**Hand-over after the visit to the pet-shop chain**

The customer wants an indoor cage for one rabbit or a pair of adult guinea pigs, sold complete. Today's buyers complain of bedding on the carpet, doors that animals push open, and assembly with a screwdriver. Volume is 20,000 a year.

What it has to do:
- Stand within 1150 x 750 mm of floor and 600 mm of height, with everything fitted.
- Give at least 0.35 m² of flat floor, with 140 mm of solid wall above it to keep the bedding in.
- Let air through and let the family see the animal.
- Leave no gap over 35 mm, even when an animal forces it with 10 N of its nose.
- Weigh no more than 9 kg empty.
- Offer hay and dry food off the bedding, a covered toilet place that can be emptied, and at least 200 ml of water that does not drip once it has settled.
- Have a raised place to lie on that carries 5 kg anywhere and sinks no more than 5 mm.
- Open at the front by at least 350 x 220 mm, so the animal can walk out, and from above by at least 500 x 130 mm, for two arms.
- Keep the front shut and unbent when an animal leans on it with 50 N anywhere.
- Need no tools. Whatever the owner unfastens by hand should let go between 5 and 30 N.
- Arrive with its upper part folded flat, and unfold without loose joints to puzzle over.
- Come apart for washing the floor, yet lift as one piece when it is moved.
- Stand urine, damp bedding and a weekly wash in warm water.

The maker is a general household-goods firm. It has plastics moulding of several kinds, sheet and tube work, machining, wire forming, welding, painting and plating, and the usual suppliers of fasteners, rubber, textiles, timber and packaging.

# The design

**Bars above, a tub below**

The brief pulls two ways: solid walls low down for bedding, open walls above for air and view. I split the cage there. A moulded tray holds the bedding, and a welded wire top stands in its rim.

Closed plastic walls would be the alternative. At this size they need about 1.6 m² of 3 mm polypropylene (PP), or 1.6 x 3 x 0.905 = 4.3 kg, plus large moulds, and would still have to be cut open for air.

The tray is 990 x 560 mm and 180 mm high. Its walls taper inward, leaving a floor of about 887 x 461 mm. Without the hollows over the four feet and the sprue pad, 0.39 m² of it is flat. The floor's top is 12 mm up, so 168 mm of solid wall stands above it. Near the top a ledge carries the wire, and a 7 mm lip round it stops the top from spreading, with about 3 mm of play a side. Ledge, lip and hanging skirt meet in a T, which one formed sheet can't give, so the tray is injection moulded in PP. From a central sprue to a far corner the plastic flows about 710 mm, or 240 times the 3 mm wall, which PP manages.

**How thick a bar must be**

The long walls have level bars at 25 mm pitch, because level bars also give the shelf and hay rack something to hang on. Uprights stand 202 mm apart. With 10 N at mid-span, a 2 mm bar clamped by its welds gives FL³/192EI = 10 x 202³/(192 x 210,000 x 0.785) = 2.6 mm. Two bars forced apart open the 23 mm gap to 28 mm. With 1.6 mm wire the gap would reach 36 mm and fail. The stress is FL/8Z = 10 x 202/(8 x 0.785) = 322 MPa, under the 355 MPa yield of S355, the steel of all the coated wire except the lid's catch.

The long walls' frames and uprights are 3.5 mm, rails 3 mm. The sill bars that carry the shelf are also 3 mm.

**Folding without loose panels**

Five loose panels would pack flattest, but leave the owner a puzzle. I hinge them instead. Each end is two half panels. Wire hooks tie these to the long walls, and two curled sleeves join them in the middle, so the ends fold inward. The roof turns on three loops on the back frame. Eight sprung forks press its ends onto the end panels, which keeps them from folding in use.

Two hard-drawn stainless wire latches clip to the end panels and spring under the tray's skirt, so the tray comes along when the top is lifted.

**A door that a push can't open**

The door drops outward on eyes round the sill bar. A side-hung door would put its whole weight, on a 395 mm width, onto one upright. The opening is 400 x 272 mm, and the door swings 134 degrees.

Two wire catches reach over the bar above the opening and drop 3.5 mm behind it. A sloping hook would be easier to shut, but a 20 degree slope exceeds a friction angle of about 11 degrees, and a push would cam it out. So the holding face is square, and a separate 20 degree tab leads it in. The owner pinches the bar down to free it, with an estimated 11 to 13 N at each catch.

The roof lid leaves about 583 x 150 mm free. Its single stainless catch springs under the front frame.

**Shelf, food and litter**

A shelf on legs would take floor, so mine hangs on the two sill bars. It is moulded PP, 291 x 511 mm, and stops about 23 mm short of the back bar so that it can tilt out. Beside four of its five hooks a short stub props the sill bar on the tray's ledge; the fifth hook is next to an upright. Without the stubs, 5 kg on the front left corner would put 50 x 251/233 = 54 N on a hook in mid-bay, and 54 x 202/(8 x 2.65) = 515 MPa in the bar, past its yield. With them the bar sees at most 54 x 13 x 96/(109 x 2.65) = 233 MPa, even if nothing clamps its ends. Five full-length ribs, 1.2 mm thick on average and 35.5 mm deep in the middle, carry the span; a sixth ends at the stepped inner side. Taken alone, at a modulus of 1300 MPa, the five sag 50 x 538³/(48 x 1300 x 22,400) = 5.6 mm under 50 N in the middle. The deck they are moulded to brings that down to an estimated 2.3 mm. Ribs only as deep as the skirt, 14.5 mm, would be (35.5/14.5)³ = 15 times softer.

The bowl stands on the shelf. The hay rack hangs outside the back wall, whose bars serve as its inner side. The litter pan has a lift-out grid and a clear hood that clips on. All are injection-moulded PP.

**Water held up by its own vacuum**

An open-topped bottle would leave the valve ball to seal against the full head. I close the bottle at the top and fill it through the neck. Once a little has run out, the air above stands 0.21 m x 9.81 = 2.1 kPa below the room's and carries the 210 mm of water. Licking lifts a 6 mm ball by up to 2 mm.

The bottle is blow-moulded HDPE with a 1 mm wall. Its two widths hold π x 23² x 66 + π x 24² x 78, about 250 ml, plus the neck. A 2 mm silicone seal, die cut, is squeezed by 0.4 mm, or 20%. The spout cap is moulded round the stainless tube.

**Making and joining**

At this volume, wires are cut from coil and bent on CNC benders, then resistance welded in jigs and powder coated. Crossing wires therefore lie in two layers, and the hinges have play for the coat. Hinge eyes are curled only part way before coating and pinched shut afterwards, so the coat stretches less. Sleeves are stamped from galvanised DX51D. Bought parts are the stainless ball, an M4 x 12 bolt and an M4 nut.

The works welds and coats the panels, hooks them together and closes the eyes and sleeves. It swages the tube over its ball, moulds the cap round it, and joins bottle, holder and cap. The owner sets up the litter house, unfolds the top, presses the roof down, tilts in the shelf, places the bowl and clamps on the filled bottle. Then the top goes on the tray, the latches close, and the hay rack and bottle cover go on.

**Check against the brief**

- Space: met, 1046 x 673 x 537 mm with everything fitted.
- Floor and solid wall: met, 0.39 m² including the litter house's place, and 168 mm.
- Air and view: met by the bars.
- Gaps: met between the straight bars, 28 mm when forced; to be tested at the roof bars' bent ends and the lid's corners. Foot wire and sill bar are 27.5 mm apart, but the tray's lip covers part of that.
- Mass: met, 7.5 kg.
- Hay, food and toilet: met. The rack hangs on two ears, each with a barb that springs under the bar to keep it from lifting off.
- Water: volume met, about 250 ml. A few millilitres drip until the vacuum builds; the seal after that is to be tested.
- Shelf: missed. Leaving out the help of the stubs under the sill bars, I estimate 2.3 mm in the middle and 4.9 mm at the outer edge, but up to 11 mm with all 5 kg on the stepped inner edge. Hours of lying may double that by creep. The sill bars hold, at 233 MPa. But 5 kg on a right-hand corner stands outside the hooks and pulls the front left one up, with 50 x 40/233 = 9 N from the front corner and about 14 N from the back one; the sprung tongue there must be sized to hold that. Both free edges need a steel stiffener, which hardly creeps; its shape along the step and its size are to be worked out.
- Openings: sizes met, 400 x 272 mm at the front, narrowed to 376 mm between the two door stops, and about 583 x 150 mm above. The sill bar is about 195 mm above the floor, so walking out is to be tested with guinea pigs; they may need a step inside, which the model lacks.
- Front under 50 N: missed. The hooks should hold a push in the door's middle, where two uprights stand 10 mm apart. A single one would see 50 x 250/4/4.21 = 742 MPa alone, and with the bars' help, 742/(1 + k), an estimated 490 to 570. That puts the bars' stiffness k at 0.51 to 0.30 of an upright's, so two see 742/(2 + k), or 295 to 322 MPa each. But a push at the top of the door takes the catches and the bar above the opening past their yield, most of all at a corner. The level bars bend too: even shared by two of them, 50 N gives 2.5 x 322 = 805 MPa. The catches and level bars need thicker wire, at some mass. The bar above the opening must become a flat strip, broad against the push but thin against the pinch, which is to be tested: round wire strong enough for 50 N at one catch, about 3.3 mm, would take 13 x (3.3/2.5)⁴ = 39 N to pinch, over the 30 N allowed.
- Hand forces: missed in one place. Door, lid (22 to 24 N), roof forks and hay rack are estimated within range, but the roof's two front catches slip at about 4 N while the lid is open. The shut lid blocks that. Deeper hooks must bring it above 5 N, to be tested; the front frame then needs more room to spring inward. Tray latches, shelf hooks, hood and bottle cover are to be tested.
- No tools: met.
- Folding: to be tested; the hinges allow it, but I have not worked out the folded stack.
- Coming apart for washing: met, the top lifts off once the two latches are open.
- Lifting as one: to be tested with wet bedding.
- Urine and washing: PP and stainless suit it; the coat at welds and pinched eyes, and the sleeves' cut edges, are to be tested.

Other trade-offs: with one lid catch, 10 N can lift a front corner about 20 mm. With the lid open, leaning on the opening's edge with more than about 35 N bends it. That must still be put right, as the owner's arms will rest there: the edge needs thicker wire or closer supports. The grid is 6 mm thick, which slows its moulding, and the shelf's skirt has no draft. The model doesn't yet have any of the changes named above: it still has the shelf without stiffeners, the thinner catches and level bars, the round bar above the opening, the shallower roof hooks and the weak edge at the lid.

design.py (build123d, millimetres) builds the pieces and their assembly, and ends with product, the parts list, where each made piece names the folder of its shop programs. Its other words: bodies: what moves as one, the first standing still; joins: how the copies of a body hold; joints: a tree, each at 0 in the pose drawn; holds_by: the pair that keeps a setting, or hand, or load; stops: copies that meet at the end of a range; order: each copy with the way it comes from, and how far; show: about six seconds of the product at work; bends: pressed aside as the other moves; carries: the load of its use; yearly: how many are made in a year; spec: the ratings, loads, sizes and flows of such a product; lead: screwed in along its way. Part 1 of 2:

FILE: design.py
"""Rabbit cage: a welded wire top on a moulded tray, with shelf, bowl, hay rack, litter house and bottle."""
from math import ceil, copysign, cos, radians, sin, sqrt, tan

from build123d import *


# Tray
LENGTH, WIDTH, RIM, TRAY_WALL = 990, 560, 180, 3
LEDGE, SKIRT = RIM - 7, RIM - 14  # the wire top stands on the ledge, and the latches grip the skirt
TUB_L, TUB_W, TUB_R = 960, 534, 24
STEP_Z, TUB_STEP, BAND_LEAN, TUB_LEAN = 119, 2, 5, 8.5
FOOT_L, FOOT_W, FOOT_H = 82, 55, 9
FOOT_X, FOOT_Y, SPRUE_PAD_D = 436, 230, 50

# Wire gauges, and the centre-line radii of eyes round them
BAR, LINTEL_D, RAIL, FRAME = 2, 2.5, 3, 3.5  # the sills are rail wire, to carry the shelf
SET_DOWN = 0.3  # how far crossing wires sink into each other as they are resistance welded
EYE_ON_BAR, EYE_ON_FRAME = 2.5, 3.1
DOOR_EYE, CATCH_R, BARB_R = 3.75, 2.9, 2
EYE_WRAP, CORNER_WRAP = 280, 205
OPEN_EYE, OPEN_CORNER = 188, 110  # eyes are curled this far before they are coated

# Long panels
ARCH_X, ARCH_Y, TOP, ARCH_R = 463, 272, 530, 34
PITCH, BAY, OVERHANG = 25, 202, FRAME / 2
LEVELS = [TOP - PITCH * k for k in range(13, 0, -1)]
UPRIGHTS = [BAY * (k - 1.5) for k in range(4)]
BAR_Y, LINTEL_Y, SILL_Y = [ARCH_Y - (FRAME + d) / 2 + SET_DOWN for d in (BAR, LINTEL_D, RAIL)]
SILL, LINTEL = LEVELS[0], LEVELS[-2]

# Door
DOOR_X, DOOR_W, DOOR_H = UPRIGHTS[1], 395, 10 * PITCH
CATCH_W, CATCH_TAB_W, CATCH_BITE, CATCH_LEAD = 20, 8, 3.5, 20  # the hook's depth behind the lintel, and the tab that leads it in
PRELOAD = 0.3  # how far a shut catch is sprung from its free shape
STUB_SHIFT, DOOR_SWING = 4.5, 134  # the open door stands on its catches
DOOR_PAIR = 10  # between the door's two uprights, which share a push
DOOR_BAR_Y = (FRAME + BAR) / 2 - SET_DOWN - DOOR_EYE

# End panels; bars and posts lie flush on the outside
END_FACE, END_TOP, SHOULDER_R, END_PITCH = 486, 464.5, 16, 24
END_YS = [ARCH_Y - END_PITCH * k for k in range(11, -1, -1)]
RAIL_X, END_RAIL_Z = 467, END_TOP + RAIL / 2 - SET_DOWN
HOOK_X, HOOK_NECK = END_FACE + BAR / 2 - SET_DOWN, 19
HOOK_ZS = [LEVELS[0] + PITCH / 2, LEVELS[8] + PITCH / 2]
SLEEVE_T, SLEEVE_H, SLEEVE_WRAP, SLEEVE_BORE = 0.8, 20, 250, RAIL + 0.6
LATCH_W, LATCH_FOOT_W, LATCH_BITE = 107, 68, 2.3  # the legs' slant and the crest's rise behind the skirt
LATCH_SWING = 175

# Roof; bars and edge wires lie flush on the outside
ROOF_TOP, ROOF_FACE = TOP + FRAME / 2 + SET_DOWN, RAIL_X - RAIL / 2 + SET_DOWN
ROOF_R, ROOF_PITCH, EAVE = 36, 22.5, 480
ROOF_YS = [ROOF_PITCH * k for k in range(-11, 12)]
TIE_Z = ROOF_TOP + RAIL / 2 - SET_DOWN
CROSS_SHIFT = 10  # the cross wires pass beside the uprights as the roof folds back, however it has slid on its hinges
ROOF_TIE_X, ROOF_RAIL_X = [x - CROSS_SHIFT for x in UPRIGHTS[2:]]
LOOP_W, LOOP_X, HINGE_L, CATCH_L = 19, 320, 56, 75
CLIP_W, CLIP_YS, CLIP_DROP = 11, [-215, -44, 44, 215], EAVE - END_RAIL_Z
CLIP_RISE, CLIP_LEAN, CLIP_BITE = 8, 20, 0.8  # the clip's jaws
HOOK_END, HOOK_TURN = 253, 103  # where a catch's hook ends under the arch, and how far its lead-in is bent back
RAIL_STOP_GAP = 4.2  # the roof rails' stops leave the arch just room to slip the roof's catches

# Lid; it drops between the roof rails, and its inner ties straddle the roof's ties
LID_BARS, LID_EDGE_D, LID_SWING = 6, 4, 163
LID_END_X, LID_TIE_X, LID_HINGE_X = ROOF_RAIL_X - 2 * RAIL, ROOF_TIE_X + RAIL + 1, 200
LID_YS, LID_HINGE_Y, LID_Z = ROOF_YS[:LID_BARS], ROOF_YS[LID_BARS], ROOF_TOP - FRAME / 2
LID_STOP_GAP, LID_CATCH_D, LID_CATCH_SLOPE = 0.2, 2.5, 3  # the ties' stops behind the arch and the catch's arms
LID_ARM_X, LID_ARM_Y = LID_TIE_X - 7, LID_YS[1] + 5  # where each arm turns into its leg

# Shelf; its heights count from the top of the bar that carries it
SHELF_X0, SHELF_X1, SHELF_Y, SHELF_Z = 189, 480, 267.3, SILL + RAIL / 2
SHELF_BACK, SHELF_TILT, SHELF_PIVOT = 244, 12, 90  # it stops short of the back wall, so that it tilts out of the standing top
NOTCH_X, NOTCH_YS = 250, (-55, 35)
SHELF_WALL, DECK, SHELF_EDGE, SHELF_SKIRT = 2.5, 14, 18, 3
RIB, RIB_XS, RIB_YS = 1.6, [220, 265, 315, 365, 415, 460], [-180, -90, 60, 165]  # ribs under the deck
KEEL_H, KEEL_SIDE, KEEL_RUN = 24, 13, 100  # the ribs stand lower than the skirt, and slope up to its sides and ends
FRONT_HOOK_XS, CHEEK_PITCH, CHEEK_H, SHELF_LEG = [207, 440], 15, 13, 6
BACK_HOOK_XS = [RIB_XS[1], RIB_XS[2], RIB_XS[4]]  # the middle one lies against an upright and stops the shelf sliding
TONGUE_W, TONGUE_SLOT, SHELF_BARB = 8, 2, 1.1  # sprung tongues behind the front hooks
PROPS = {-1: [x - 13 for x in FRONT_HOOK_XS], 1: [x - 13 for x in BACK_HOOK_XS[::2]]}  # stubs under the sills, clear of the hooks beside them

# Bowl
BOWL_AT, BOWL_TURN = (381, 148), -30
BOWL_FLANK, BOWL_FLANK_R, BOWL_CORNER_R = 82, 140, 45
BOWL_H, BOWL_SLOPE, BOWL_WALL = 68, 14, 2

# Hay rack
RACK_X, RACK_Y, RACK_TOP, RACK_BAR = -76, ARCH_Y + FRAME / 2, 448, LEVELS[8]
RACK_W, RACK_H, RACK_D, RACK_TOE = 368, 204, 120, 60
RACK_R, RACK_LEAN, RACK_WALL = 65, 3, 2.2
EAR_RISE, EAR_L, EAR_BARB = 8, 11, 0.9  # each ear's leg is rooted above the bar and has a barb under it
RACK_EAR = (RACK_W / 2 - (RACK_TOP - RACK_BAR) * tan(radians(RACK_LEAN)), RACK_BAR + BAR / 2 - RACK_TOP, BAR_Y - BAR / 2 - 0.2 - RACK_Y)

# Litter house: a square with one wide corner, which faces -y and holds the entrance
HOUSE_AT, HOUSE_TURN = (-267, -5, FOOT_H + TRAY_WALL), 34
HOUSE_WALL, HOUSE_LEAN = 2, 13
PAN_SIDE, PAN_R, PAN_FRONT_R = 274, 94, 165
PAN_SEAT, PAN_SILL, PAN_H = 60, 70, 166
WELL_INSET, GRID_INSET, GRID_Z, GRID_T = 42, 49, 36, 6  # well and grid
SLOT_W, SLOT_L, GRID_RIB, GRIP_H = 7, 23, 3, 14
HOOD_H, HOOD_R, ENTRANCE_W, ENTRANCE_H = 176, 48, 154, 150
PAN_HALF = PAN_SIDE / sqrt(2) - PAN_R * (sqrt(2) - 1)  # from the middle to a side corner
NIB_W, WINDOW, WINDOW_Z = 12, 16, 5  # at each side corner a nib on the pan clips into a window in the hood

# Bottle; its heights count from the seal's seat in the spout cap
BOTTLE_AT = (-END_FACE - 32.5, -END_YS[2] - END_PITCH / 2, 230)
BOTTLE_D, WAIST_D, BOTTLE_H, BOTTLE_WALL, SHOULDER_Z = 50, 48, 160, 1, 81
BASE_CROWN = 1  # the closed base's draft
NECK_D, THREAD_PITCH, THREAD_DEPTH, THREAD_Z = 32, 4, 0.8, 4.2  # neck thread
SEAL_D, SEAL_BORE, SEAL_T, SEAL_SQUEEZE = 33.5, 27, 2, 0.4  # flat seal
NECK_END = SEAL_T - SEAL_SQUEEZE
HAT_R, HAT_FOOT, BEAD_Z, TAB_H = BOTTLE_D / 2 + 0.2, BOTTLE_H - 16, BOTTLE_H - 10.5, 9
HAT_NIBS, HAT_NIB_ARC = 3, 20  # the top cap's nibs

# Spout cap and sipper tube; lengths along the tube count from where it leaves the cup's floor
CAP_D, CAP_H, CAP_WALL, CAP_BORE = 39.5, 12, 2, NECK_D / 2 + THREAD_DEPTH + 0.25
CUP_D, CUP_H = 32, 18
SOCKET_D, SOCKET_X, SOCKET_L = 12, 12, 2
TUBE_D, TUBE_WALL, TUBE_DIP, TUBE_ROOT, TUBE_TIP = 8, 0.5, 38, -10, 54
SPOUT = Plane((SOCKET_X, 0, -CUP_H), x_dir=(0, 1, 0), z_dir=Vector(1, 0, 0).rotate(Axis.Y, TUBE_DIP))

# Valve: the ball rolls onto the tube's lip, until the animal licks it back as far as two dimples
BALL_D, BALL_LIFT, LIP_R, LIP_ANGLE = 6, 2, 2.5, 30
LIP_L = (TUBE_D / 2 - TUBE_WALL - LIP_R) / tan(radians(LIP_ANGLE))
BALL_Z = TUBE_TIP + LIP_R / tan(radians(LIP_ANGLE)) - BALL_D / 2 / sin(radians(LIP_ANGLE))
DIMPLE_R, DIMPLE_DEPTH = 1.5, 0.9
DIMPLE_X = TUBE_D / 2 + DIMPLE_R - DIMPLE_DEPTH
DIMPLE_Z = BALL_Z - BALL_LIFT - sqrt((BALL_D / 2 + TUBE_WALL + DIMPLE_R) ** 2 - DIMPLE_X ** 2)

# Bottle holder and the knob that clamps it to the bars
RING_H, BOLT_Z, BAR_REACH = 13, 11, -END_FACE - BOTTLE_AT[0]
PLATE_W, PLATE_H, PLATE_T, BOLT_HOLE = 40, 22, 2.5, 4.5
KNOB_L, KNOB_W, KNOB_T, KNOB_H = 36, 28, 3, 8  # wide enough to bear on two bars however it is turned
PINCH = 0.2


def down(z):
    return Plane((0, 0, z), x_dir=(1, 0, 0), z_dir=(0, 0, -1))


def wire(d, *corners):
    """Round wire through corners (x, y, z) or (x, y, z, bend radius)."""
    points = [Vector(corner[:3]) for corner in corners]
    with BuildPart() as bent:
        with BuildLine():
            path, start = [], points[0]
            for before, at, after, corner in zip(points, points[1:], points[2:], corners[1:]):
                into, out = (at - before).normalized(), (after - at).normalized()
                reach = (*corner, 1.5 * d)[3] * tan(radians(into.get_angle(out)) / 2)
                if (at - into * reach - start).length > 0.01:
                    path.append(Line(start, at - into * reach))
                start = at + out * reach
                path.append(TangentArc(at - into * reach, start, tangent=into))
            if (points[-1] - start).length > 0.01:
                path.append(Line(start, points[-1]))
        with BuildSketch(Plane(points[0], z_dir=points[1] - points[0])):
            Circle(d / 2)
        sweep()
    bent.part.gauge, bent.part.centre_line = d, path
    return bent.part


def hairpin(d, *leg):
    """One leg from its free end to the bight, and its mirror image across x = 0."""
    return wire(d, *leg, *[(-x, *rest) for x, *rest in reversed(leg)])


def polar(radius, angle):
    return Vector(0, radius, 0).rotate(Axis.X, angle)


def curl(centre, r, start, wrap, tail=0):
    """Corners that lead a wire round an axis along x, from the angle start, and straight on for tail."""
    count = ceil(abs(wrap) / 95)
    step, centre = wrap / count, Vector(centre)
    corners = [centre + polar(r / cos(radians(step / 2)), start + step * (k + 0.5)) for k in range(count)]
    tip = centre + polar(r, start + wrap) + polar(tail, start + wrap + copysign(90, wrap))
    return [(*corner, r) for corner in (*corners, tip)]


def eye(centre, r, start, wrap, shut, tail=0, open_wrap=OPEN_EYE):
    """An eye as it is pinched shut, or the same length of wire curled just wide enough to hook on, so that the coat hardly stretches."""
    wide = r if shut else r * abs(wrap) / open_wrap
    return curl(Vector(centre) + polar(r - wide, start), wide, start, wrap * r / wide, tail)


def barb(centre, r, start, wrap, turn, length, bend=BARB_R):
    """A hook round a wire, with its end bent back through turn as a lead-in."""
    *hook, tip = curl(centre, r, start, wrap, bend * tan(radians(turn / 2)) + 0.3)
    heading = start + wrap + copysign(90, wrap) - copysign(turn, wrap)
    return [*hook, (*tip[:3], bend), tuple(Vector(tip[:3]) + polar(length, heading))]


def along_x(d, x0, x1):
    return wire(d, (x0 - OVERHANG, 0, 0), (x1 + OVERHANG, 0, 0))


def along_y(d, y0, y1):
    return wire(d, (0, y0 - d / 2, 0), (0, y1 + d / 2, 0))


def make_arch():
    return hairpin(FRAME, (ARCH_X, 0, LEDGE), (ARCH_X, 0, TOP, ARCH_R))


def make_upright():
    return wire(FRAME, (0, 0, LEDGE), (0, 0, TOP - FRAME / 2))


def make_upper_stub():
    return wire(FRAME, (0, 0, LINTEL - OVERHANG), (0, 0, TOP - FRAME / 2))


def make_lower_stub():
    return wire(FRAME, (0, 0, LEDGE), (0, 0, SILL + OVERHANG))


def make_foot_wire():
    return along_x(RAIL, -ARCH_X, ARCH_X)


def make_long_bar():
    return along_x(BAR, -ARCH_X, ARCH_X)


def make_lintel_bar():
    return along_x(LINTEL_D, -ARCH_X, ARCH_X)


def make_left_bar():
    return along_x(BAR, -ARCH_X, UPRIGHTS[0])


def make_right_bar():
    return along_x(BAR, UPRIGHTS[2], ARCH_X)


def make_door_stop():
    return hairpin(BAR, (9.5, -OVERHANG, 0), (9.5, 13, 0, 9.5))


def door_eye(x, shut):
    return eye((x, 0, 0), DOOR_EYE, 180, EYE_WRAP, shut)[::-1]


def make_door_frame(shut=True):
    return hairpin(FRAME, *door_eye(DOOR_W / 2, shut), (DOOR_W / 2, -DOOR_EYE, DOOR_H, 6))


def make_door_upright(shut=True):
    return wire(FRAME, *door_eye(0, shut), (0, -DOOR_EYE, DOOR_H - FRAME / 2 + 0.2))


def make_door_bar():
    return wire(BAR, (-DOOR_W / 2 - 1, 0, 0), (DOOR_W / 2 + 1, 0, 0))


def make_door_catch():
    """Level with the lintel: the legs lean over the door's top, and a square hook holds behind the bar until that is pressed down.
    The hook's foot turns sideways into the tab, so that no slope faces the bar."""
    x, foot, knee, low = CATCH_W / 2, -2 * PITCH - 3, 5, DOOR_BAR_Y - BAR + SET_DOWN - 0.05
    lean, reach = (FRAME - SET_DOWN) / PITCH, (LINTEL_D + BAR) / 2
    leg = lambda z: (x, low - lean * (z + 2 * PITCH), z)
    toe = Vector(CATCH_TAB_W / 2, SILL_Y - LINTEL_Y + reach - PRELOAD, reach - CATCH_BITE)
    return hairpin(BAR, leg(foot), leg(knee), (x, toe.Y, knee), (x, toe.Y, toe.Z, BARB_R), (*toe, BARB_R), (*(toe + polar(17.5, CATCH_LEAD)), toe.X))


def end_wire(d):
    x, z = END_FACE - d / 2, END_TOP - d / 2
    return wire(d, (x, 0, LEDGE), (x, 0, z, SHOULDER_R - d / 2), (RAIL_X - RAIL / 2, 0, z))


def make_end_post():
    return end_wire(RAIL)


def make_end_bar():
    return end_wire(BAR)


def make_end_rail():
    return along_y(RAIL, END_YS[0], END_YS[-1])


def make_corner_hook(shut=True):
    """About the arch's leg, which lies along x; y runs to the corner and z out of the long panel."""
    corner, x = HOOK_X - ARCH_X, PITCH / 2
    return hairpin(BAR, (x, corner, END_YS[0] - RAIL / 2 - ARCH_Y), (x, corner, EYE_ON_FRAME), (HOOK_NECK / 2, 8, EYE_ON_FRAME),
                   *eye((HOOK_NECK / 2, 0, 0), EYE_ON_FRAME, 90, CORNER_WRAP, shut, 7, OPEN_CORNER))


def make_sleeve_clip(shut=True):
    """Strip curled loosely round the two middle posts, as the hinge on which the end folds inward; before it is shut, a channel."""
    r, y = (SLEEVE_BORE + SLEEVE_T) / 2, END_YS[0]
    with BuildPart() as clip:
        with BuildSketch():
            with BuildLine():
                back = Line((r, 0), (r, y))
                end = JernArc(back @ 1, back % 1, r, SLEEVE_WRAP if shut else 90)
                if not shut:
                    PolarLine(end @ 1, r * radians(SLEEVE_WRAP - 90), 180)
                mirror(about=Plane.XZ)
            trace(line_width=SLEEVE_T)
        extrude(amount=SLEEVE_H / 2, both=True)
    return clip.part


def make_tray_latch():
    """About the wire it is clipped on, y outward: the crest rises behind the tray's skirt, and the slanting legs are its spring."""
    top, x, r, bow, tail = LATCH_W / 2, LATCH_FOOT_W / 2, 2.5, 12, 10
    crest = curl((x, LENGTH / 2 - HOOK_X - 7.2, SKIRT - SILL + LATCH_BITE - BAR / 2 - r), r, 45, 80, tail=8)
    knee = tuple(Vector(crest[0][:3]) + polar(14, -45))
    return hairpin(BAR, *curl((top, 0, 0), EYE_ON_BAR, 0, 187, tail)[::-1], (top, EYE_ON_BAR, -tail - 1), (top - 6, bow, -22), knee,
                   *crest, (x, 5, -58, 5))


def roof_wire(d, whole=True):
    x, z = ROOF_FACE - d / 2, ROOF_TOP - d / 2
    end = [(x, 0, EAVE - RAIL / 2), (x, 0, z, ROOF_R - d / 2)]
    return hairpin(d, *end) if whole else wire(d, *end, (ROOF_RAIL_X - RAIL / 2, 0, z))


def make_roof_bar():
    return roof_wire(BAR)


def make_roof_edge():
    return roof_wire(FRAME)


def make_short_roof_bar():
    return roof_wire(BAR, whole=False)


def make_short_roof_edge():
    return roof_wire(FRAME, whole=False)


def saddle(gap, drop):
    """The front end of a cross wire: it lies on the arch and dips behind it, so that the wall can't be pushed in."""
    y, deep, back = (FRAME + RAIL) / 2 + gap - ARCH_Y, 12.5, 50
    return [(0, -ARCH_Y - FRAME, -drop), (0, y, -drop, RAIL), (0, y, -deep, RAIL), (0, y + deep / tan(radians(back)), 0, RAIL)]


def make_roof_rail():
    return wire(RAIL, *saddle(RAIL_STOP_GAP, 0), (0, ARCH_Y + RAIL, 0))


def make_roof_tie():
    return along_y(RAIL, LID_HINGE_Y, ARCH_Y + FRAME / 2)


def make_eave():
    return along_y(RAIL, ROOF_YS[0], ROOF_YS[-1])


def make_hinge_loop(shut=True):
    x, z = LOOP_W / 2, (FRAME + BAR) / 2
    return hairpin(BAR, *eye((x, 0, z - EYE_ON_FRAME), EYE_ON_FRAME, 90, -EYE_WRAP, shut)[::-1], (x, -HINGE_L, z))


def make_roof_catch():
    """Hooks under the arch, which is pressed inward to free it while the lid is open."""
    x, z = LOOP_W / 2, (FRAME + BAR) / 2
    return hairpin(BAR, (x, CATCH_L, z), *barb((x, 0, z - CATCH_R), CATCH_R, 90, HOOK_END - 90, HOOK_TURN, 10))


def make_roof_clip():
    """About the eave, y outward: the welded jaw stands on the end panel's top rail, and the looped jaw springs under it."""
    x, r = CLIP_W / 2, (RAIL + BAR) / 2
    weld, up = Vector(x, 0, 0) + polar(r - SET_DOWN, 180 + CLIP_LEAN), polar(1, 90 + CLIP_LEAN)
    top, reach = weld + up * (CLIP_RISE + 1), r + BARB_R
    crest = Vector(x, reach - CLIP_BITE - BARB_R * sqrt(2), -CLIP_DROP - sqrt(reach ** 2 - (reach - CLIP_BITE) ** 2))
    return hairpin(BAR, (x, -r - 2, -CLIP_DROP - 6), (x, -r, -CLIP_DROP - 2.5), (x, -r, r / 2 - CLIP_DROP, r), (*(weld - up * 10), BARB_R),
                   tuple(top), (x, 4, top.Z), (x, 4, crest.Z + 4 - crest.Y), (*crest, BARB_R), tuple(crest + polar(6, -50)))


def lid_wire(d):
    return wire(d, (-LID_END_X - RAIL / 2, 0, -d / 2), (LID_END_X + RAIL / 2, 0, -d / 2))


def make_lid_edge():
    return lid_wire(LID_EDGE_D)


def make_lid_bar():
    return lid_wire(BAR)


def make_lid_tie():
    """Its tail lies on the hinge wire beside the roof's cross wire, and guides the lid at every angle."""
    return wire(RAIL, *saddle(LID_STOP_GAP, SET_DOWN), (0, LID_HINGE_Y + RAIL, 0))

def make_lid_catch():
    """About the arch: it hooks under it until tab and arch are pinched apart. The arms are its spring;
    each ends in a leg that is welded across two bars, which take its moment as a pair of forces."""
    x, r, slope = LOOP_W / 2, (FRAME + LID_CATCH_D) / 2, radians(LID_CATCH_SLOPE)
    y, leg_z = ARCH_Y + LID_ARM_Y, ROOF_TOP + LID_CATCH_D / 2 - TOP
    z = r / cos(slope) + (y - PRELOAD) * tan(slope)
    return hairpin(LID_CATCH_D, (LID_ARM_X, ARCH_Y + LID_YS[3] + OVERHANG, leg_z), (LID_ARM_X, y, leg_z), (x, y, z),
                   *barb((x, PRELOAD, 0), r, 90 + LID_CATCH_SLOPE, HOOK_END - 90 - LID_CATCH_SLOPE, HOOK_TURN, 10, LID_CATCH_D))

def tub(inset):
    """The tub with its four feet, so far inside its outer face."""
    lower = inset + TUB_STEP + (LEDGE - STEP_Z) * tan(radians(BAND_LEAN))
    with BuildPart() as body:
        with BuildSketch(down(STEP_Z + inset)):
            Rectangle(TUB_L - 2 * lower, TUB_W - 2 * lower)
        extrude(amount=STEP_Z - FOOT_H, taper=TUB_LEAN)
        fillet(body.edges().group_by(Axis.Z)[1], TUB_R - 4 - inset)
        fillet(body.edges().group_by(Axis.Z)[0], 15 - inset)
        with BuildSketch(down(LEDGE)):
            RectangleRounded(TUB_L - 2 * inset, TUB_W - 2 * inset, TUB_R - inset)
        extrude(amount=LEDGE - STEP_Z - inset, taper=BAND_LEAN)
        with BuildPart(mode=Mode.PRIVATE) as foot:
            with BuildSketch(Plane.XY.offset(inset)):
                with Locations((FOOT_X - FOOT_L / 2, FOOT_Y - FOOT_W / 2)):
                    RectangleRounded(FOOT_L - 2 * inset, FOOT_W - 2 * inset, 8 - inset)
            with BuildSketch(Plane.XY.offset(FOOT_H + inset)):
                with Locations((FOOT_X - FOOT_L / 2 - FOOT_H, FOOT_Y - FOOT_W / 2)):
                    RectangleRounded(FOOT_L + 2 * (FOOT_H + 1 - inset), FOOT_W + 2 * (1 - inset), 9 - inset)
            loft(ruled=True)
            mirror(about=Plane.YZ)
            mirror(about=Plane.XZ)
        add(foot.part)
        with BuildSketch(down(FOOT_H + inset)):  # a pad for the sprue
            Circle(SPRUE_PAD_D / 2 - inset)
        extrude(amount=FOOT_H, taper=10)
    return body.part


def make_tray():
    with BuildPart() as tray:
        with BuildSketch(down(RIM)):
            RectangleRounded(LENGTH, WIDTH, 6)
        extrude(amount=RIM - SKIRT, taper=1)
        for plane, depth in ((down(RIM), RIM - LEDGE), (Plane.XY.offset(SKIRT), LEDGE - TRAY_WALL - SKIRT)):
            with BuildSketch(plane):
                RectangleRounded(LENGTH - 2 * TRAY_WALL, WIDTH - 2 * TRAY_WALL, 6 - TRAY_WALL)
            extrude(amount=depth, taper=1, mode=Mode.SUBTRACT)
        fillet(tray.edges().group_by(Axis.Z)[-1], 1)
        add(tub(0))
        add(tub(TRAY_WALL), mode=Mode.SUBTRACT)
    return tray.part


def shelf_corners(side, end):
    """The shelf's plan, so far inside its sides and its ends."""
    left, notch, right, front, back = SHELF_X0 + side, NOTCH_X + side, SHELF_X1 - side, end - SHELF_Y, SHELF_BACK - end
    return (left, front), (right, front), (right, back), (notch, back), (notch, NOTCH_YS[1]), (left, NOTCH_YS[0])


def shelf_outline(inset):
    with BuildSketch() as outline:
        Polygon(*shelf_corners(0, 0), align=None)
        fillet(outline.vertices().filter_by(lambda v: v.Y in NOTCH_YS), 40)
        fillet(outline.vertices().filter_by(lambda v: abs(v.Y) > SHELF_BACK - 1), 8)
        if inset:
            offset(amount=-inset)
    return outline.sketch


def shelf_hook(reach):
    """Two cheeks stand out toward -y from the shelf's edge, at y = reach, and rest on the sill; their leg hangs outside it."""
    tip, leg = -5.45, 2
    with BuildPart() as hook:
        for z, draft, lead_in in ((-SHELF_LEG, 0.15, 0.8), (-2, 0.05, 0), (0, 0, 0), (3, 0.1, 0)):
            with BuildSketch(Plane.XY.offset(z)), Locations((0, tip + (leg - lead_in) / 2)):
                Rectangle(CHEEK_PITCH - 2 * draft, leg - lead_in - 2 * draft)
        loft(ruled=True)
        with BuildSketch():
            with GridLocations(CHEEK_PITCH, 1, 2, 1), Locations((0, tip)):
                Rectangle(2.6, reach + 1.8 - tip, align=(Align.CENTER, Align.MIN))
        extrude(amount=CHEEK_H, taper=1.5)
        split(bisect_by=Plane((0, tip, 1.5), z_dir=(0, 1.5 - CHEEK_H, reach - 2 - tip)), keep=Keep.BOTTOM)
    return hook.part


def make_shelf():
    fronts = [(x, -SHELF_Y) for x in FRONT_HOOK_XS]
    with BuildPart() as tongue:  # on a tongue that two slots free from the edge, right up to the deck; it springs under the sill
        with BuildSketch(Plane.YZ):
            Polygon((-SHELF_BARB, -SHELF_SKIRT), (-SHELF_BARB, -SHELF_SKIRT - 0.5), (0.5, -SHELF_LEG), (SHELF_WALL, -SHELF_LEG), (SHELF_WALL, -SHELF_SKIRT), align=None)
        extrude(amount=TONGUE_W / 2, both=True)
    with BuildPart() as ribs:
        for at, size in [*[((x, 0), (RIB, WIDTH)) for x in RIB_XS], *[((0, -y), (LENGTH, RIB)) for y in RIB_YS]]:
            with BuildSketch(down(DECK - SHELF_WALL)):
                with Locations(at):
                    Rectangle(*size)
            extrude(amount=DECK - SHELF_WALL + KEEL_H, taper=0.6)
    with BuildPart() as under:
        extrude(shelf_outline(SHELF_WALL), DECK - SHELF_WALL, taper=1)
        add(ribs.part, mode=Mode.SUBTRACT)
    with BuildPart() as keels:
        for z, side, end in ((0, 0.5, 0.5), (-KEEL_H, KEEL_SIDE, KEEL_RUN)):
            with BuildSketch(Plane.XY.offset(z)):
                Polygon(*shelf_corners(side, end), align=None)
        loft(ruled=True)
        add(ribs.part, mode=Mode.INTERSECT)
    with BuildPart() as shelf:
        extrude(shelf_outline(0), SHELF_EDGE, taper=1)
        extrude(shelf_outline(0) - shelf_outline(SHELF_WALL), -SHELF_SKIRT)
        extrude(Pos(Z=DECK) * shelf_outline(SHELF_WALL + 0.5), SHELF_EDGE - DECK, taper=-2, mode=Mode.SUBTRACT)
        fillet(shelf.edges().group_by(Axis.Z)[-1], 1)
        add(under.part, mode=Mode.SUBTRACT)
        add(keels.part)
        with BuildSketch(Plane.XY.offset(-SHELF_SKIRT)), Locations(*fronts), GridLocations(TONGUE_W + TONGUE_SLOT, 1, 2, 1):
            Rectangle(TONGUE_SLOT, 4 * SHELF_WALL)
        extrude(amount=SHELF_SKIRT + DECK - SHELF_WALL, taper=0.6, mode=Mode.SUBTRACT)
        with Locations(*fronts):
            add([shelf_hook(0), tongue.part])
        with Locations(*[Location((x, SHELF_Y), 180) for x in BACK_HOOK_XS]):
            add(shelf_hook(SHELF_Y - SHELF_BACK))
    return shelf.part


def bowl_outline(inset):
    """Three bulging flanks with round corners; one corner points to +y."""
    with BuildSketch() as outline:
        Circle(BOWL_FLANK_R)
        for centre in PolarLocations(BOWL_FLANK_R - BOWL_FLANK, 3, 90):
            with Locations(centre):
                Circle(BOWL_FLANK_R - inset, mode=Mode.INTERSECT)
        fillet(outline.vertices(), BOWL_CORNER_R - inset)
    return outline.sketch


def sloping_rim(height, slope):
    return Plane((0, 0, height), z_dir=polar(1, 90 + slope))


def bowl_body(inset):
    """Skirt, sloping rim and well, so far inside the faces that show."""
    top, rim = BOWL_H + 30, sloping_rim(BOWL_H - inset, BOWL_SLOPE)
    with BuildPart() as well:
        with BuildSketch(down(top)):
            with Locations((0, 2)):
                add(bowl_outline(18 - inset), rotation=180)
        extrude(amount=top - 2 * BOWL_WALL + inset, taper=6)
        fillet(well.edges().group_by(Axis.Z)[0], 14 + inset)
    with BuildPart() as body:
        extrude(bowl_outline(3 + inset), top, taper=4)
        split(bisect_by=rim, keep=Keep.BOTTOM)
        add(well.part, mode=Mode.SUBTRACT)
        fillet(body.faces().filter_by(rim).edges(), 3.2 - inset)
        extrude(bowl_outline(inset), 7 - inset, taper=3)
    return body.part


def make_bowl():
    with BuildPart() as bowl:
        add(bowl_body(0))
        add(bowl_body(BOWL_WALL), mode=Mode.SUBTRACT)
    return bowl.part


def rack_body(inset):
    """z points away from the bars and y up; the top edge is at y = 0."""
    x, lean = RACK_W / 2 - inset, tan(radians(RACK_LEAN))
    back = Plane((0, 0, RACK_D), x_dir=(1, 0, 0), z_dir=(0, RACK_TOE - RACK_D, RACK_H)).offset(-inset)
    with BuildPart() as body:
        with BuildSketch():
            Polygon((x, 0), (-x, 0), (RACK_H * lean - x, inset - RACK_H), (x - RACK_H * lean, inset - RACK_H), align=None)
        extrude(amount=RACK_D + 10, taper=1.5)
        split(bisect_by=back, keep=Keep.BOTTOM)
        opened = body.faces().sort_by(Axis.Z)[0].edges() + body.faces().sort_by(Axis.Y)[-1].edges()
        fillet(body.edges() - opened, RACK_R - inset)
    return body.part


def make_hay_rack():
    x, y, z = RACK_EAR
    with BuildPart() as ear:  # a peg on the rim lies on a bar, and a long leg springs over that
        with BuildSketch(Plane.XY.offset(z - RACK_WALL)):
            with Locations((x + 2.5, y + EAR_RISE + 1.25)):
                Rectangle(7, 2.5)
        extrude(amount=18, taper=0.6)
        with BuildSketch(Plane.XY.offset(z - RACK_WALL)):
            with Locations((x + 3.6, y + (EAR_RISE + 1 - EAR_L) / 2)):
                Rectangle(4.8, EAR_RISE + 1 + EAR_L)
        extrude(amount=RACK_WALL, taper=0.6)
        with BuildSketch(Plane.YZ.offset(x + 1.5)):
            Polygon((y - BAR + 0.2, z - 0.2), (y - BAR - 0.3, z + EAR_BARB), (y - EAR_L + 2, z - 0.2), align=None)
        extrude(amount=4.2)
        for low, high, height in ((0, EAR_RISE + 1, -z - 0.4), (-5, 1, FRAME - SET_DOWN - 0.1)):  # the peg, and a heel that faces the barb
            with BuildSketch(down(0)), Locations((x - RACK_WALL / 2 + (low + high) / 2 * tan(radians(RACK_LEAN)), -y - (low + high) / 2)):
                Rectangle(RACK_WALL - 0.6, high - low)
            extrude(amount=height, taper=1)
        mirror(about=Plane.YZ)
    with BuildPart() as rack:
        add(rack_body(0))
        add(ear.part)
        add(rack_body(RACK_WALL), mode=Mode.SUBTRACT)
    return rack.part


def house_outline(z, inset):
    with BuildSketch() as outline:
        Rectangle(PAN_SIDE - 2 * inset, PAN_SIDE - 2 * inset, rotation=45)
        front, *others = outline.vertices().sort_by(Axis.Y)
        fillet(others, PAN_R - inset)
        fillet(outline.vertices().sort_by(Axis.Y)[0], PAN_FRONT_R - inset)
    return Pos(Z=z) * outline.sketch


def pan_body(inset):
    """Foot, seat for the hood, high back, low sill and stepped well, so far inside the outer faces."""
    with BuildPart() as well:
        for step, floor in ((6, 2 * HOUSE_WALL), (0, GRID_Z)):
            extrude(down(PAN_H) * house_outline(0, WELL_INSET + step - inset).rotate(Axis.Z, 180), PAN_H - floor + inset, taper=2)
            if step:
                fillet(well.edges().group_by(Axis.Z)[0], 12 + inset)
    with BuildPart() as body:
        extrude(house_outline(PAN_SEAT - inset, 5.5 + inset * 0.8), PAN_H - PAN_SEAT, taper=HOUSE_LEAN)
        add(well.part, mode=Mode.SUBTRACT)
        with BuildSketch(Plane.YZ) as side:
            Polygon((-PAN_SIDE, 0), (PAN_SIDE, 0), (PAN_SIDE, PAN_H - 2), (0, PAN_H - 2), (-75, PAN_SILL), (-PAN_SIDE, PAN_SILL), align=None)
            fillet(side.vertices().filter_by(lambda v: abs(v.X) < PAN_SIDE - 1), 45)
            if inset:
                offset(amount=-inset)
        extrude(amount=PAN_SIDE, both=True, mode=Mode.INTERSECT)
        if not inset:
            fillet(body.edges().filter_by(lambda e: e.bounding_box().min.Z > PAN_SEAT + 1), 2.5)
        extrude(house_outline(0, inset), PAN_SEAT - inset, taper=2)
        add(well.part, mode=Mode.SUBTRACT)
    return body.part


def at_side_corners(width, *corners):
    """A prism on each side of the house, through corners (inset from the pan's foot, height above its seat)."""
    with BuildPart() as prisms:
        with BuildSketch(Plane.XZ):
            Polygon(*[(PAN_HALF - inset, z) for inset, z in corners], align=None)
        extrude(amount=width / 2, both=True)
        mirror(about=Plane.YZ)
    return prisms.part


def nib_holes():
    """Through the seat under each nib, for the core."""
    return Pos(Z=PAN_SEAT) * at_side_corners(NIB_W + 0.4, (4.8, -3), (4.8, WINDOW_Z + 1.2), (9.4, WINDOW_Z - 2), (9.4, -3))


def make_litter_pan():
    with BuildPart() as pan:
        add(pan_body(0))
        add(pan_body(HOUSE_WALL), mode=Mode.SUBTRACT)
        with Locations((0, 0, PAN_SEAT)):
            add(at_side_corners(NIB_W, (7.5, WINDOW_Z - 1), (5, WINDOW_Z), (5.1, WINDOW_Z + 2), (9.6, WINDOW), (10.2, WINDOW)))
        add(nib_holes(), mode=Mode.SUBTRACT)
    return pan.part


def make_litter_grid():
    outline, field = house_outline(0, GRID_INSET), house_outline(0, GRID_INSET + 3.5)
    with BuildPart() as slots:
        with BuildSketch(), GridLocations(SLOT_W + GRID_RIB, SLOT_L + GRID_RIB, 21, 8):
            Rectangle(SLOT_W, SLOT_L)
        extrude(amount=GRID_T, taper=1)
        extrude(field, GRID_T, taper=1, mode=Mode.INTERSECT)
    with BuildPart() as grid:
        extrude(outline, GRID_T, taper=1)
        add([slot for slot in slots.solids() if slot.volume > 15 * GRID_T], mode=Mode.SUBTRACT)
        with BuildSketch(Plane.XY.offset(GRID_T)), Locations((0, 3 * (SLOT_L + GRID_RIB))):  # a tab to lift it by
            SlotOverall(30, GRID_RIB - 0.5)
        extrude(amount=GRIP_H, taper=1)
    return grid.part


def hood_body(inset):
    with BuildPart() as body:
        extrude(house_outline(0, 3 + inset), HOOD_H - inset, taper=HOUSE_LEAN)
        fillet(body.edges().group_by(Axis.Z)[-1], HOOD_R - inset)
    return body.part


def entrance(margin):
    with BuildPart() as tunnel:
        with BuildSketch(Plane.XZ):
            with BuildLine():
                x, z = ENTRANCE_W / 2 + margin, ENTRANCE_H + margin
                side = Line((x + 4, 0), (x, z - x - 8))
                crown = Bezier(side @ 1, side @ 1 + (side % 1) * x * 0.6, (x * 0.55, z), (0, z))
                Polyline(crown @ 1, (0, 0), side @ 0)
            make_face()
            mirror(about=Plane.YZ)
        extrude(amount=PAN_SIDE)
    return tunnel.part


def hood_outside():
    """The dome with the bead round its entrance."""
    return hood_body(0) + (hood_body(-1) & entrance(4))


def windows():
    return at_side_corners(WINDOW, (0, WINDOW_Z), (0, WINDOW_Z + WINDOW), (15, WINDOW_Z + WINDOW), (15, WINDOW_Z))


def make_hood():
    with BuildPart() as hood:
        add(hood_outside())
        add([hood_body(HOUSE_WALL), entrance(0), windows()], mode=Mode.SUBTRACT)
    return hood.part


def thread(r, depth, z, turns):
    """A coarse ridge that stands out from the radius r by depth."""
    root = r - copysign(0.3, depth)
    with BuildPart() as ridge:
        with BuildLine():
            Helix(THREAD_PITCH, THREAD_PITCH * turns, r, center=(0, 0, z))
        with BuildSketch(Plane.XZ):
            Polygon((root, z - 1.2), (r + depth, z - 0.4), (r + depth, z + 0.4), (root, z + 1.2), align=None)
        sweep(is_frenet=True)
    return ridge.part


def bottle_body(inset):
    neck, waist, r = NECK_D / 2 - inset, WAIST_D / 2 - inset, BOTTLE_D / 2 - inset
    ring, top = SHOULDER_Z - RING_H, BOTTLE_H - inset
    with BuildPart() as body:
        with BuildSketch(Plane.XZ) as half:
            Polygon((0, NECK_END), (neck, NECK_END), (neck, CAP_H + 0.5 + inset), (waist, CAP_H + 3 + inset),
                    (waist, ring - 4), (waist + 0.7, ring - 1.2), (waist, ring + 0.4), (waist, SHOULDER_Z - 0.4),
                    (r, SHOULDER_Z + 1), (r, BEAD_Z - 3), (r - 0.8, BEAD_Z - 1), (r - 0.8, BEAD_Z + 0.3), (r, BEAD_Z + 1.1),
                    (r, top - BASE_CROWN), (0, top), align=None)
            fillet(half.vertices().filter_by(lambda v: v.X > neck + 1 and not CAP_H + 5 < v.Y < BEAD_Z + 5), 4 - inset)
        revolve(axis=Axis.Z)
    return body.part


def bottle_outside():
    return bottle_body(0) + thread(NECK_D / 2, THREAD_DEPTH, THREAD_Z, 1.5)


def make_bottle():
    """Closed at the top, so that a partial vacuum holds the water; it is filled through the neck."""
    with BuildPart() as bottle:
        add(bottle_outside())
        add(bottle_body(BOTTLE_WALL), mode=Mode.SUBTRACT)
    return bottle.part


def cup(inset):
    with BuildPart() as body:
        with BuildSketch(Plane.XZ) as half:
            r, floor = CUP_D / 2 - inset, inset - CUP_H
            Polygon((0, 0), (0, floor), (r - 1, floor + 0.5), (r, 0), align=None)
            fillet(half.vertices().sort_by(Axis((0, 0, 0), (1, -1, 0)))[-1], 6 - inset)
        revolve(axis=Axis.Z)
    return body.part


def cup_room():
    """The inside of the cup, less the block that holds the tube's root."""
    half = SOCKET_D / 2 - 0.5
    with BuildPart() as room:
        add(cup(CAP_WALL))
        with BuildSketch(SPOUT.offset(TUBE_ROOT)):
            Polygon((half + 0.5, -CUP_H), (half, half), (-half, half), (-half - 0.5, -CUP_H), align=None)
        extrude(amount=CUP_D, mode=Mode.SUBTRACT)
    return room.part


def make_spout_cap():
    """Moulded round the root of the sipper tube."""
    with BuildPart() as socket:
        with BuildSketch(Plane.XZ):
            Polygon((0, TUBE_ROOT), (SOCKET_D / 2, TUBE_ROOT), (SOCKET_D / 2, SOCKET_L - 1), (0, SOCKET_L + 2), align=None)
        revolve(axis=Axis.Z)
    with BuildPart() as cap:
        with BuildSketch(Plane.XZ):
            Polygon((0, -4), (CUP_D / 2 - 1, -4), (CAP_D / 2 - 0.3, -0.5), (CAP_D / 2, CAP_H), (0, CAP_H), align=None)
        revolve(axis=Axis.Z)
        add([cup(0), SPOUT * socket.part])
        add([cup_room(), SPOUT * tube_body(0)], mode=Mode.SUBTRACT)
        with BuildSketch(down(CAP_H)):
            Circle(CAP_BORE + 0.1)
        extrude(amount=CAP_H, taper=1, mode=Mode.SUBTRACT)
        add(thread(CAP_BORE, -THREAD_DEPTH, THREAD_Z + 1.3, 1))  # its flank lies on the neck's thread
    return cap.part


def make_seal():
    with BuildPart() as seal:
        with BuildSketch():
            Circle(SEAL_D / 2)
            Circle(SEAL_BORE / 2, mode=Mode.SUBTRACT)
        extrude(amount=SEAL_T)
    return seal.part


def tube_body(inset):
    r, lip, bead = TUBE_D / 2 - inset, LIP_R + TUBE_WALL - inset, TUBE_ROOT / 2
    with BuildPart() as body:
        with BuildSketch(Plane.XZ):
            Polygon((0, TUBE_ROOT), (r, TUBE_ROOT), (r, bead - 1), (r + 0.5, bead), (r, bead + 1),
                    (r, TUBE_TIP - LIP_L), (lip, TUBE_TIP), (0, TUBE_TIP), align=None)
        revolve(axis=Axis.Z)
        with Locations((0, 0, DIMPLE_Z)), PolarLocations(DIMPLE_X, 2):
            Sphere(DIMPLE_R + inset, mode=Mode.SUBTRACT)
    return body.part


def make_sipper_tube():
    """Lip and dimples trap the ball, the full bore above them lets bubbles rise, and a bead keys the root in the cap."""
    with BuildPart() as tube:
        add(tube_body(0))
        add(tube_body(TUBE_WALL), mode=Mode.SUBTRACT)
    return tube.part


def make_ball():
    with BuildPart() as ball:
        Sphere(BALL_D / 2)
    return ball.part


def make_holder():
    """A ring under the bottle's shoulder; the bolt goes in through a notch in the ring, and the bottle then traps its head between two webs."""
    bore = WAIST_D / 2 + 0.2
    with BuildPart() as holder:
        with BuildSketch():
            Circle(bore + 2.5)
        extrude(amount=RING_H, taper=1)
        with BuildSketch():
            with Locations((BAR_REACH - PLATE_T / 2, 0)):
                Rectangle(PLATE_T, PLATE_W)
        extrude(amount=PLATE_H, taper=0.6)
        with BuildSketch():
            with GridLocations(1, 9.2, 1, 2), Locations(((bore + BAR_REACH - 1) / 2, 0)):
                Rectangle(BAR_REACH - 1 - bore, 2.2)
        extrude(amount=RING_H, taper=0.6)
        with BuildSketch():
            Circle(bore)
        extrude(amount=RING_H, taper=-0.6, mode=Mode.SUBTRACT)
        with BuildSketch(down(RING_H)), Locations((bore + 1, 0)):
            Rectangle(5, 7.4)
        extrude(amount=RING_H - BOLT_Z + 4.3, taper=1, mode=Mode.SUBTRACT)
        with BuildSketch(Plane.YZ.offset(BAR_REACH)), Locations((0, BOLT_Z)):
            Circle(BOLT_HOLE / 2)
        extrude(amount=-PLATE_T, mode=Mode.SUBTRACT)
    return holder.part


def make_knob():
    """Moulded round its nut; the hub surrounds the bolt's tip, and is open at the end."""
    with BuildPart() as knob:
        with BuildSketch():
            SlotOverall(KNOB_L, KNOB_W)
        extrude(amount=KNOB_T, taper=2)
        with BuildSketch():
            with GridLocations(KNOB_L / 2 + 4, 1, 2, 1):
                SlotOverall(KNOB_L / 2 - 6, 2.6)
            Circle(6.2)
        extrude(amount=KNOB_H, taper=1)
        with BuildSketch(down(0)):  # reaches between the bars, and seats on the holder once they are pinched
            Circle(5)
        extrude(amount=BAR - PINCH, taper=2)
        with BuildSketch():
            Circle(2.25)
        extrude(amount=KNOB_H, both=True, mode=Mode.SUBTRACT)
        add(Pos(Z=KNOB_T) * make_nut(), mode=Mode.SUBTRACT)
    return knob.part


def make_bolt():
    with BuildPart() as bolt:
        with BuildSketch():
            RegularPolygon(3.5, 6, major_radius=False)
        extrude(amount=2.8)
        Cylinder(2, 12, align=(Align.CENTER, Align.CENTER, Align.MAX))
    return bolt.part


def make_nut():
    with BuildPart() as nut:
        with BuildSketch():
            RegularPolygon(3.5, 6, major_radius=False)
            Circle(2, mode=Mode.SUBTRACT)
        extrude(amount=3.2)
    return nut.part

def make_top_cap():
    """Covers the seam in the bottle's upturned base; its nibs click into the bottle's groove."""
    r, top = HAT_R, BOTTLE_H + CAP_WALL
    with BuildPart() as tab:
        with BuildSketch(Plane.XY.offset(top)), Locations((r / 3, 0)):
            SlotOverall(4 * r / 3 - 2, 2)
        extrude(amount=TAB_H, taper=1)
        split(bisect_by=Plane((r / 3, 0, top + TAB_H - 3), z_dir=(-1, 0, 4)), keep=Keep.BOTTOM)
    with BuildPart() as nib:
        with BuildSketch(Plane.XZ):
            Polygon((r + 0.3, BEAD_Z + 1.3), (r - 0.8, BEAD_Z + 0.2), (r - 0.8, BEAD_Z - 0.4), (r + 0.3, BEAD_Z - 3), align=None)
        revolve(axis=Axis.Z, revolution_arc=HAT_NIB_ARC)
    with BuildPart() as cap:
        with BuildSketch(Plane.XZ) as half:
            Polygon((0, BOTTLE_H), (r - 0.1, BOTTLE_H), (r + 0.2, HAT_FOOT), (r + CAP_WALL + 0.3, HAT_FOOT), (r + CAP_WALL - 0.1, top), (0, top), align=None)
            fillet(half.vertices().sort_by(Axis((0, 0, 0), (1, 1, 0)))[-1], 2.5)
        revolve(axis=Axis.Z)
        with PolarLocations(0, HAT_NIBS):
            add(nib.part)
        add(tab.part)
    return cap.part


# Where the copies stand, how they are welded, and in which order they go together
places, joins = {}, []
UP, DOWN, FRONT, BACK, LEFT, RIGHT = [0, 0, 1], [0, 0, -1], [0, -1, 0], [0, 1, 0], [-1, 0, 0], [1, 0, 0]


def put(piece, *where):
    """Enters copies of a piece and gives their names."""
    known = places.setdefault(piece, [])
    known += where
    return [f"{piece}-{n + 1}" for n in range(len(known) - len(where), len(known))]


def join(these, those, kind="weld"):
    """Wires are resistance welded wherever they cross."""
    joins.extend([a, b, kind] for a in these for b in those)


def step(names, way, travel=40):
    return {"put": names, "from": way, "travel": travel}

def long_panel(name, side):
    y, inward, outward = side * ARCH_Y, [0, -side, 0], [0, side, 0]
    bars = lambda piece, levels, y=BAR_Y: put(piece, *[Pos(0, side * y, z) for z in levels])
    facing = Rot(Z=90 - 90 * side)
    arch = put("Arch", Pos(Y=y) * facing)
    uprights = put("Upright", *[Pos(x, y) * facing for x in UPRIGHTS if side > 0 or x != DOOR_X])
    foot, long = bars("Foot wire", [LEDGE + RAIL / 2], SILL_Y), bars("Sill bar", [SILL], SILL_Y)
    props = put("Lower stub", *[Pos(x, y) for x in PROPS[side]])
    join(props, foot + long)
    long += bars("Long bar", LEVELS[1:]) if side > 0 else bars("Lintel bar", [LINTEL], LINTEL_Y) + bars("Long bar", LEVELS[-1:])
    join(arch, uprights)
    join(arch + uprights, foot + long)
    level = foot + long
    if side < 0:
        left, right = bars("Left bar", LEVELS[1:-2]), bars("Right bar", LEVELS[1:-2])
        upper, lower = put("Upper stub", Pos(DOOR_X, y)), put("Lower stub", Pos(DOOR_X - STUB_SHIFT, y))
        stops = put("Door stop", *[Plane((DOOR_X - way * BAY, -BAR_Y, SILL + DOOR_H - PITCH / 2), (0, 0, 1), (0, way, 0)).location for way in (1, -1)])
        join(arch + uprights[:1], left)
        join(arch + uprights[1:], right)
        join(upper, arch + long[1:])
        join(lower, foot + long[:1])
        for stop, upright in zip(stops, uprights):
            join([stop], [upright])
        uprights, level = uprights + upper + lower, level + left + right + stops
    return arch, long, {"group": name, "steps": [{"put": arch}, step(uprights + props, outward), step(level, inward)]}


def end_half(name, end, side, arch):
    turn = Rot(Z=90 - 90 * end)
    posts = put("End post", *[Pos(Y=side * y) * turn for y in (END_YS[0], END_YS[-1])])
    bars = put("End bar", *[Pos(Y=side * y) * turn for y in END_YS[1:-1]])
    rails = put("End rail", *[Pos(end * x, 0, z) * Rot(Z=90 - 90 * side) for x, z in ((END_FACE + RAIL / 2 - SET_DOWN, LEDGE + RAIL / 2), (RAIL_X, END_RAIL_Z))])
    hooks = put("Corner hook", *[Plane((end * ARCH_X, side * ARCH_Y, z), (0, 0, end * side), (0, side, 0)).location for z in HOOK_ZS])
    join(posts + bars, rails + hooks)
    join(hooks, arch, "linked")
    steps = [{"put": rails}, step(posts + bars, [-end, 0, -1]), step(hooks, [0, side, 0], 300)]
    return posts[0], rails[1], hooks[0], {"group": name, "steps": steps}


front_arch, front_bars, front_panel = long_panel("front panel", -1)
back_arch, back_bars, back_panel = long_panel("back panel", 1)
halves = {(end, side): end_half(f"{a} {b} half", end, side, arch)
          for end, a in ((-1, "left"), (1, "right")) for side, b, arch in ((-1, "front", front_arch), (1, "back", back_arch))}

DOOR_AT = Pos(DOOR_X, -SILL_Y, SILL)
door_frame = put("Door frame", DOOR_AT) + put("Door upright", DOOR_AT, DOOR_AT * Pos(DOOR_PAIR, 0, 0))
door_bars = put("Door bar", *[DOOR_AT * Pos(0, DOOR_BAR_Y, z) for z in range(PITCH, DOOR_H, PITCH)])
door_catches = put("Door catch", *[Pos(DOOR_X + x, -SILL_Y, LINTEL) for x in (-BAY / 2, BAY / 2)])
join(door_frame[:1], door_frame[1:])
join(door_frame, door_bars)
join(door_catches, door_frame[:1] + door_bars[-1:])

roof_edges = put("Roof edge", Pos(Y=LID_HINGE_Y), Pos(Y=ROOF_YS[-1]))
roof_bars = put("Roof bar", *[Pos(Y=y) for y in ROOF_YS[LID_BARS + 1:-1]])
roof_ties = put("Roof tie", *[Pos(x, 0, TIE_Z) for x in (-ROOF_TIE_X, ROOF_TIE_X)])
roof_hinges = put("Hinge loop", *[Pos(x, ARCH_Y, TOP) for x in (-LOOP_X, 0, LOOP_X)])
join(roof_edges + roof_bars, roof_ties)
join(roof_hinges, [roof_edges[1], roof_bars[-1]])
join(roof_hinges, back_arch, "linked")
roof_long, roof_top, eaves, sleeve_steps, latches = roof_edges + roof_bars, roof_ties + roof_hinges, [], [], []
for name, end, turn in (("left eave", -1, Rot(Z=180)), ("right eave", 1, Rot())):
    short = put("Short roof edge", Pos(Y=ROOF_YS[0]) * turn) + put("Short roof bar", *[Pos(Y=y) * turn for y in ROOF_YS[1:LID_BARS]])
    rail, eave = put("Roof rail", Pos(end * ROOF_RAIL_X, 0, TIE_Z)), put("Eave", turn * Pos(RAIL_X, 0, EAVE))
    catch = put("Roof catch", Pos(end * LOOP_X, -ARCH_Y, TOP))
    clips = put("Roof clip", *[Pos(end * RAIL_X, y, EAVE) * Rot(Z=-90 * end) for y in CLIP_YS])
    sleeves = put("Sleeve clip", *[turn * Pos(END_FACE - RAIL / 2, 0, z) for z in HOOK_ZS])
    latches += put("Tray latch", Pos(end * HOOK_X, 0, SILL) * Rot(Z=-90 * end))
    join(rail + eave, roof_edges + roof_bars + short)
    join(catch, short[:3])
    join(catch, front_arch, "snap")
    join(clips, eave)
    for side, pair in ((-1, clips[:2]), (1, clips[2:])):
        join(pair, [halves[end, side][1]], "snap")
        join(sleeves, [halves[end, side][0]], "linked")
    roof_long, roof_top = roof_long + short, roof_top + rail + catch
    eaves.append({"group": name, "steps": [{"put": eave}, step(clips, FRONT, WIDTH)]})
    sleeve_steps.append(step(sleeves, [end, 0, 0]))

LID = Pos(Z=SET_DOWN)  # the lid lies on the hinge wire, not sunk into it
lid_edges = put("Lid edge", *[LID * Pos(0, y, ROOF_TOP) for y in (LID_YS[0], LID_YS[-1])])
lid_bars = put("Lid bar", *[LID * Pos(0, y, ROOF_TOP) for y in LID_YS[1:-1]])
lid_ties = put("Lid tie", *[LID * Pos(x, 0, TIE_Z) for x in (-LID_END_X, -LID_TIE_X, LID_TIE_X, LID_END_X)])
lid_hinges = put("Hinge loop", *[LID * Pos(x, LID_HINGE_Y, TOP) for x in (-LID_HINGE_X, 0, LID_HINGE_X)])
lid_catch = put("Lid catch", Pos(0, -ARCH_Y, TOP))
join(lid_edges + lid_bars, lid_ties)
join(lid_hinges, [lid_edges[1], lid_bars[-1]])
join(lid_catch, lid_bars[1:3])

HOUSE, BOTTLE = Location(HOUSE_AT, HOUSE_TURN), Pos(BOTTLE_AT)
TUBE = BOTTLE * SPOUT.location
on_tube = lambda z: tuple((TUBE * Pos(Z=z)).position)
HOLDER = BOTTLE * Pos(Z=SHOULDER_Z - RING_H)
CLAMP = HOLDER * Pos(BAR_REACH, 0, BOLT_Z) * Rot(Y=90) * Rot(Z=90)


def copies(name, piece):
    return [at * piece for at in places[name]]


if __name__ == "__main__":
    assembly = Compound(children=[
        Location() * make_tray(),  # Tray-1
        *copies("Arch", make_arch()),  # Arch
        *copies("Upright", make_upright()),  # Upright
        *copies("Upper stub", make_upper_stub()),  # Upper stub
        *copies("Lower stub", make_lower_stub()),  # Lower stub
        *copies("Foot wire", make_foot_wire()),  # Foot wire
        *copies("Sill bar", make_foot_wire()),  # Sill bar
        *copies("Long bar", make_long_bar()),  # Long bar
        *copies("Lintel bar", make_lintel_bar()),  # Lintel bar
        *copies("Left bar", make_left_bar()),  # Left bar
        *copies("Right bar", make_right_bar()),  # Right bar
        *copies("Door stop", make_door_stop()),  # Door stop
        *copies("Door frame", make_door_frame()),  # Door frame
        *copies("Door upright", make_door_upright()),  # Door upright
        *copies("Door bar", make_door_bar()),  # Door bar
        *copies("Door catch", make_door_catch()),  # Door catch
        *copies("End post", make_end_post()),  # End post
        *copies("End bar", make_end_bar()),  # End bar
        *copies("End rail", make_end_rail()),  # End rail
        *copies("Corner hook", make_corner_hook()),  # Corner hook
        *copies("Sleeve clip", make_sleeve_clip()),  # Sleeve clip
        *copies("Tray latch", make_tray_latch()),  # Tray latch
        *copies("Roof bar", make_roof_bar()),  # Roof bar
        *copies("Roof edge", make_roof_edge()),  # Roof edge
        *copies("Short roof bar", make_short_roof_bar()),  # Short roof bar
        *copies("Short roof edge", make_short_roof_edge()),  # Short roof edge
        *copies("Roof rail", make_roof_rail()),  # Roof rail
        *copies("Roof tie", make_roof_tie()),  # Roof tie
        *copies("Eave", make_eave()),  # Eave
        *copies("Hinge loop", make_hinge_loop()),  # Hinge loop
        *copies("Roof catch", make_roof_catch()),  # Roof catch
        *copies("Roof clip", make_roof_clip()),  # Roof clip
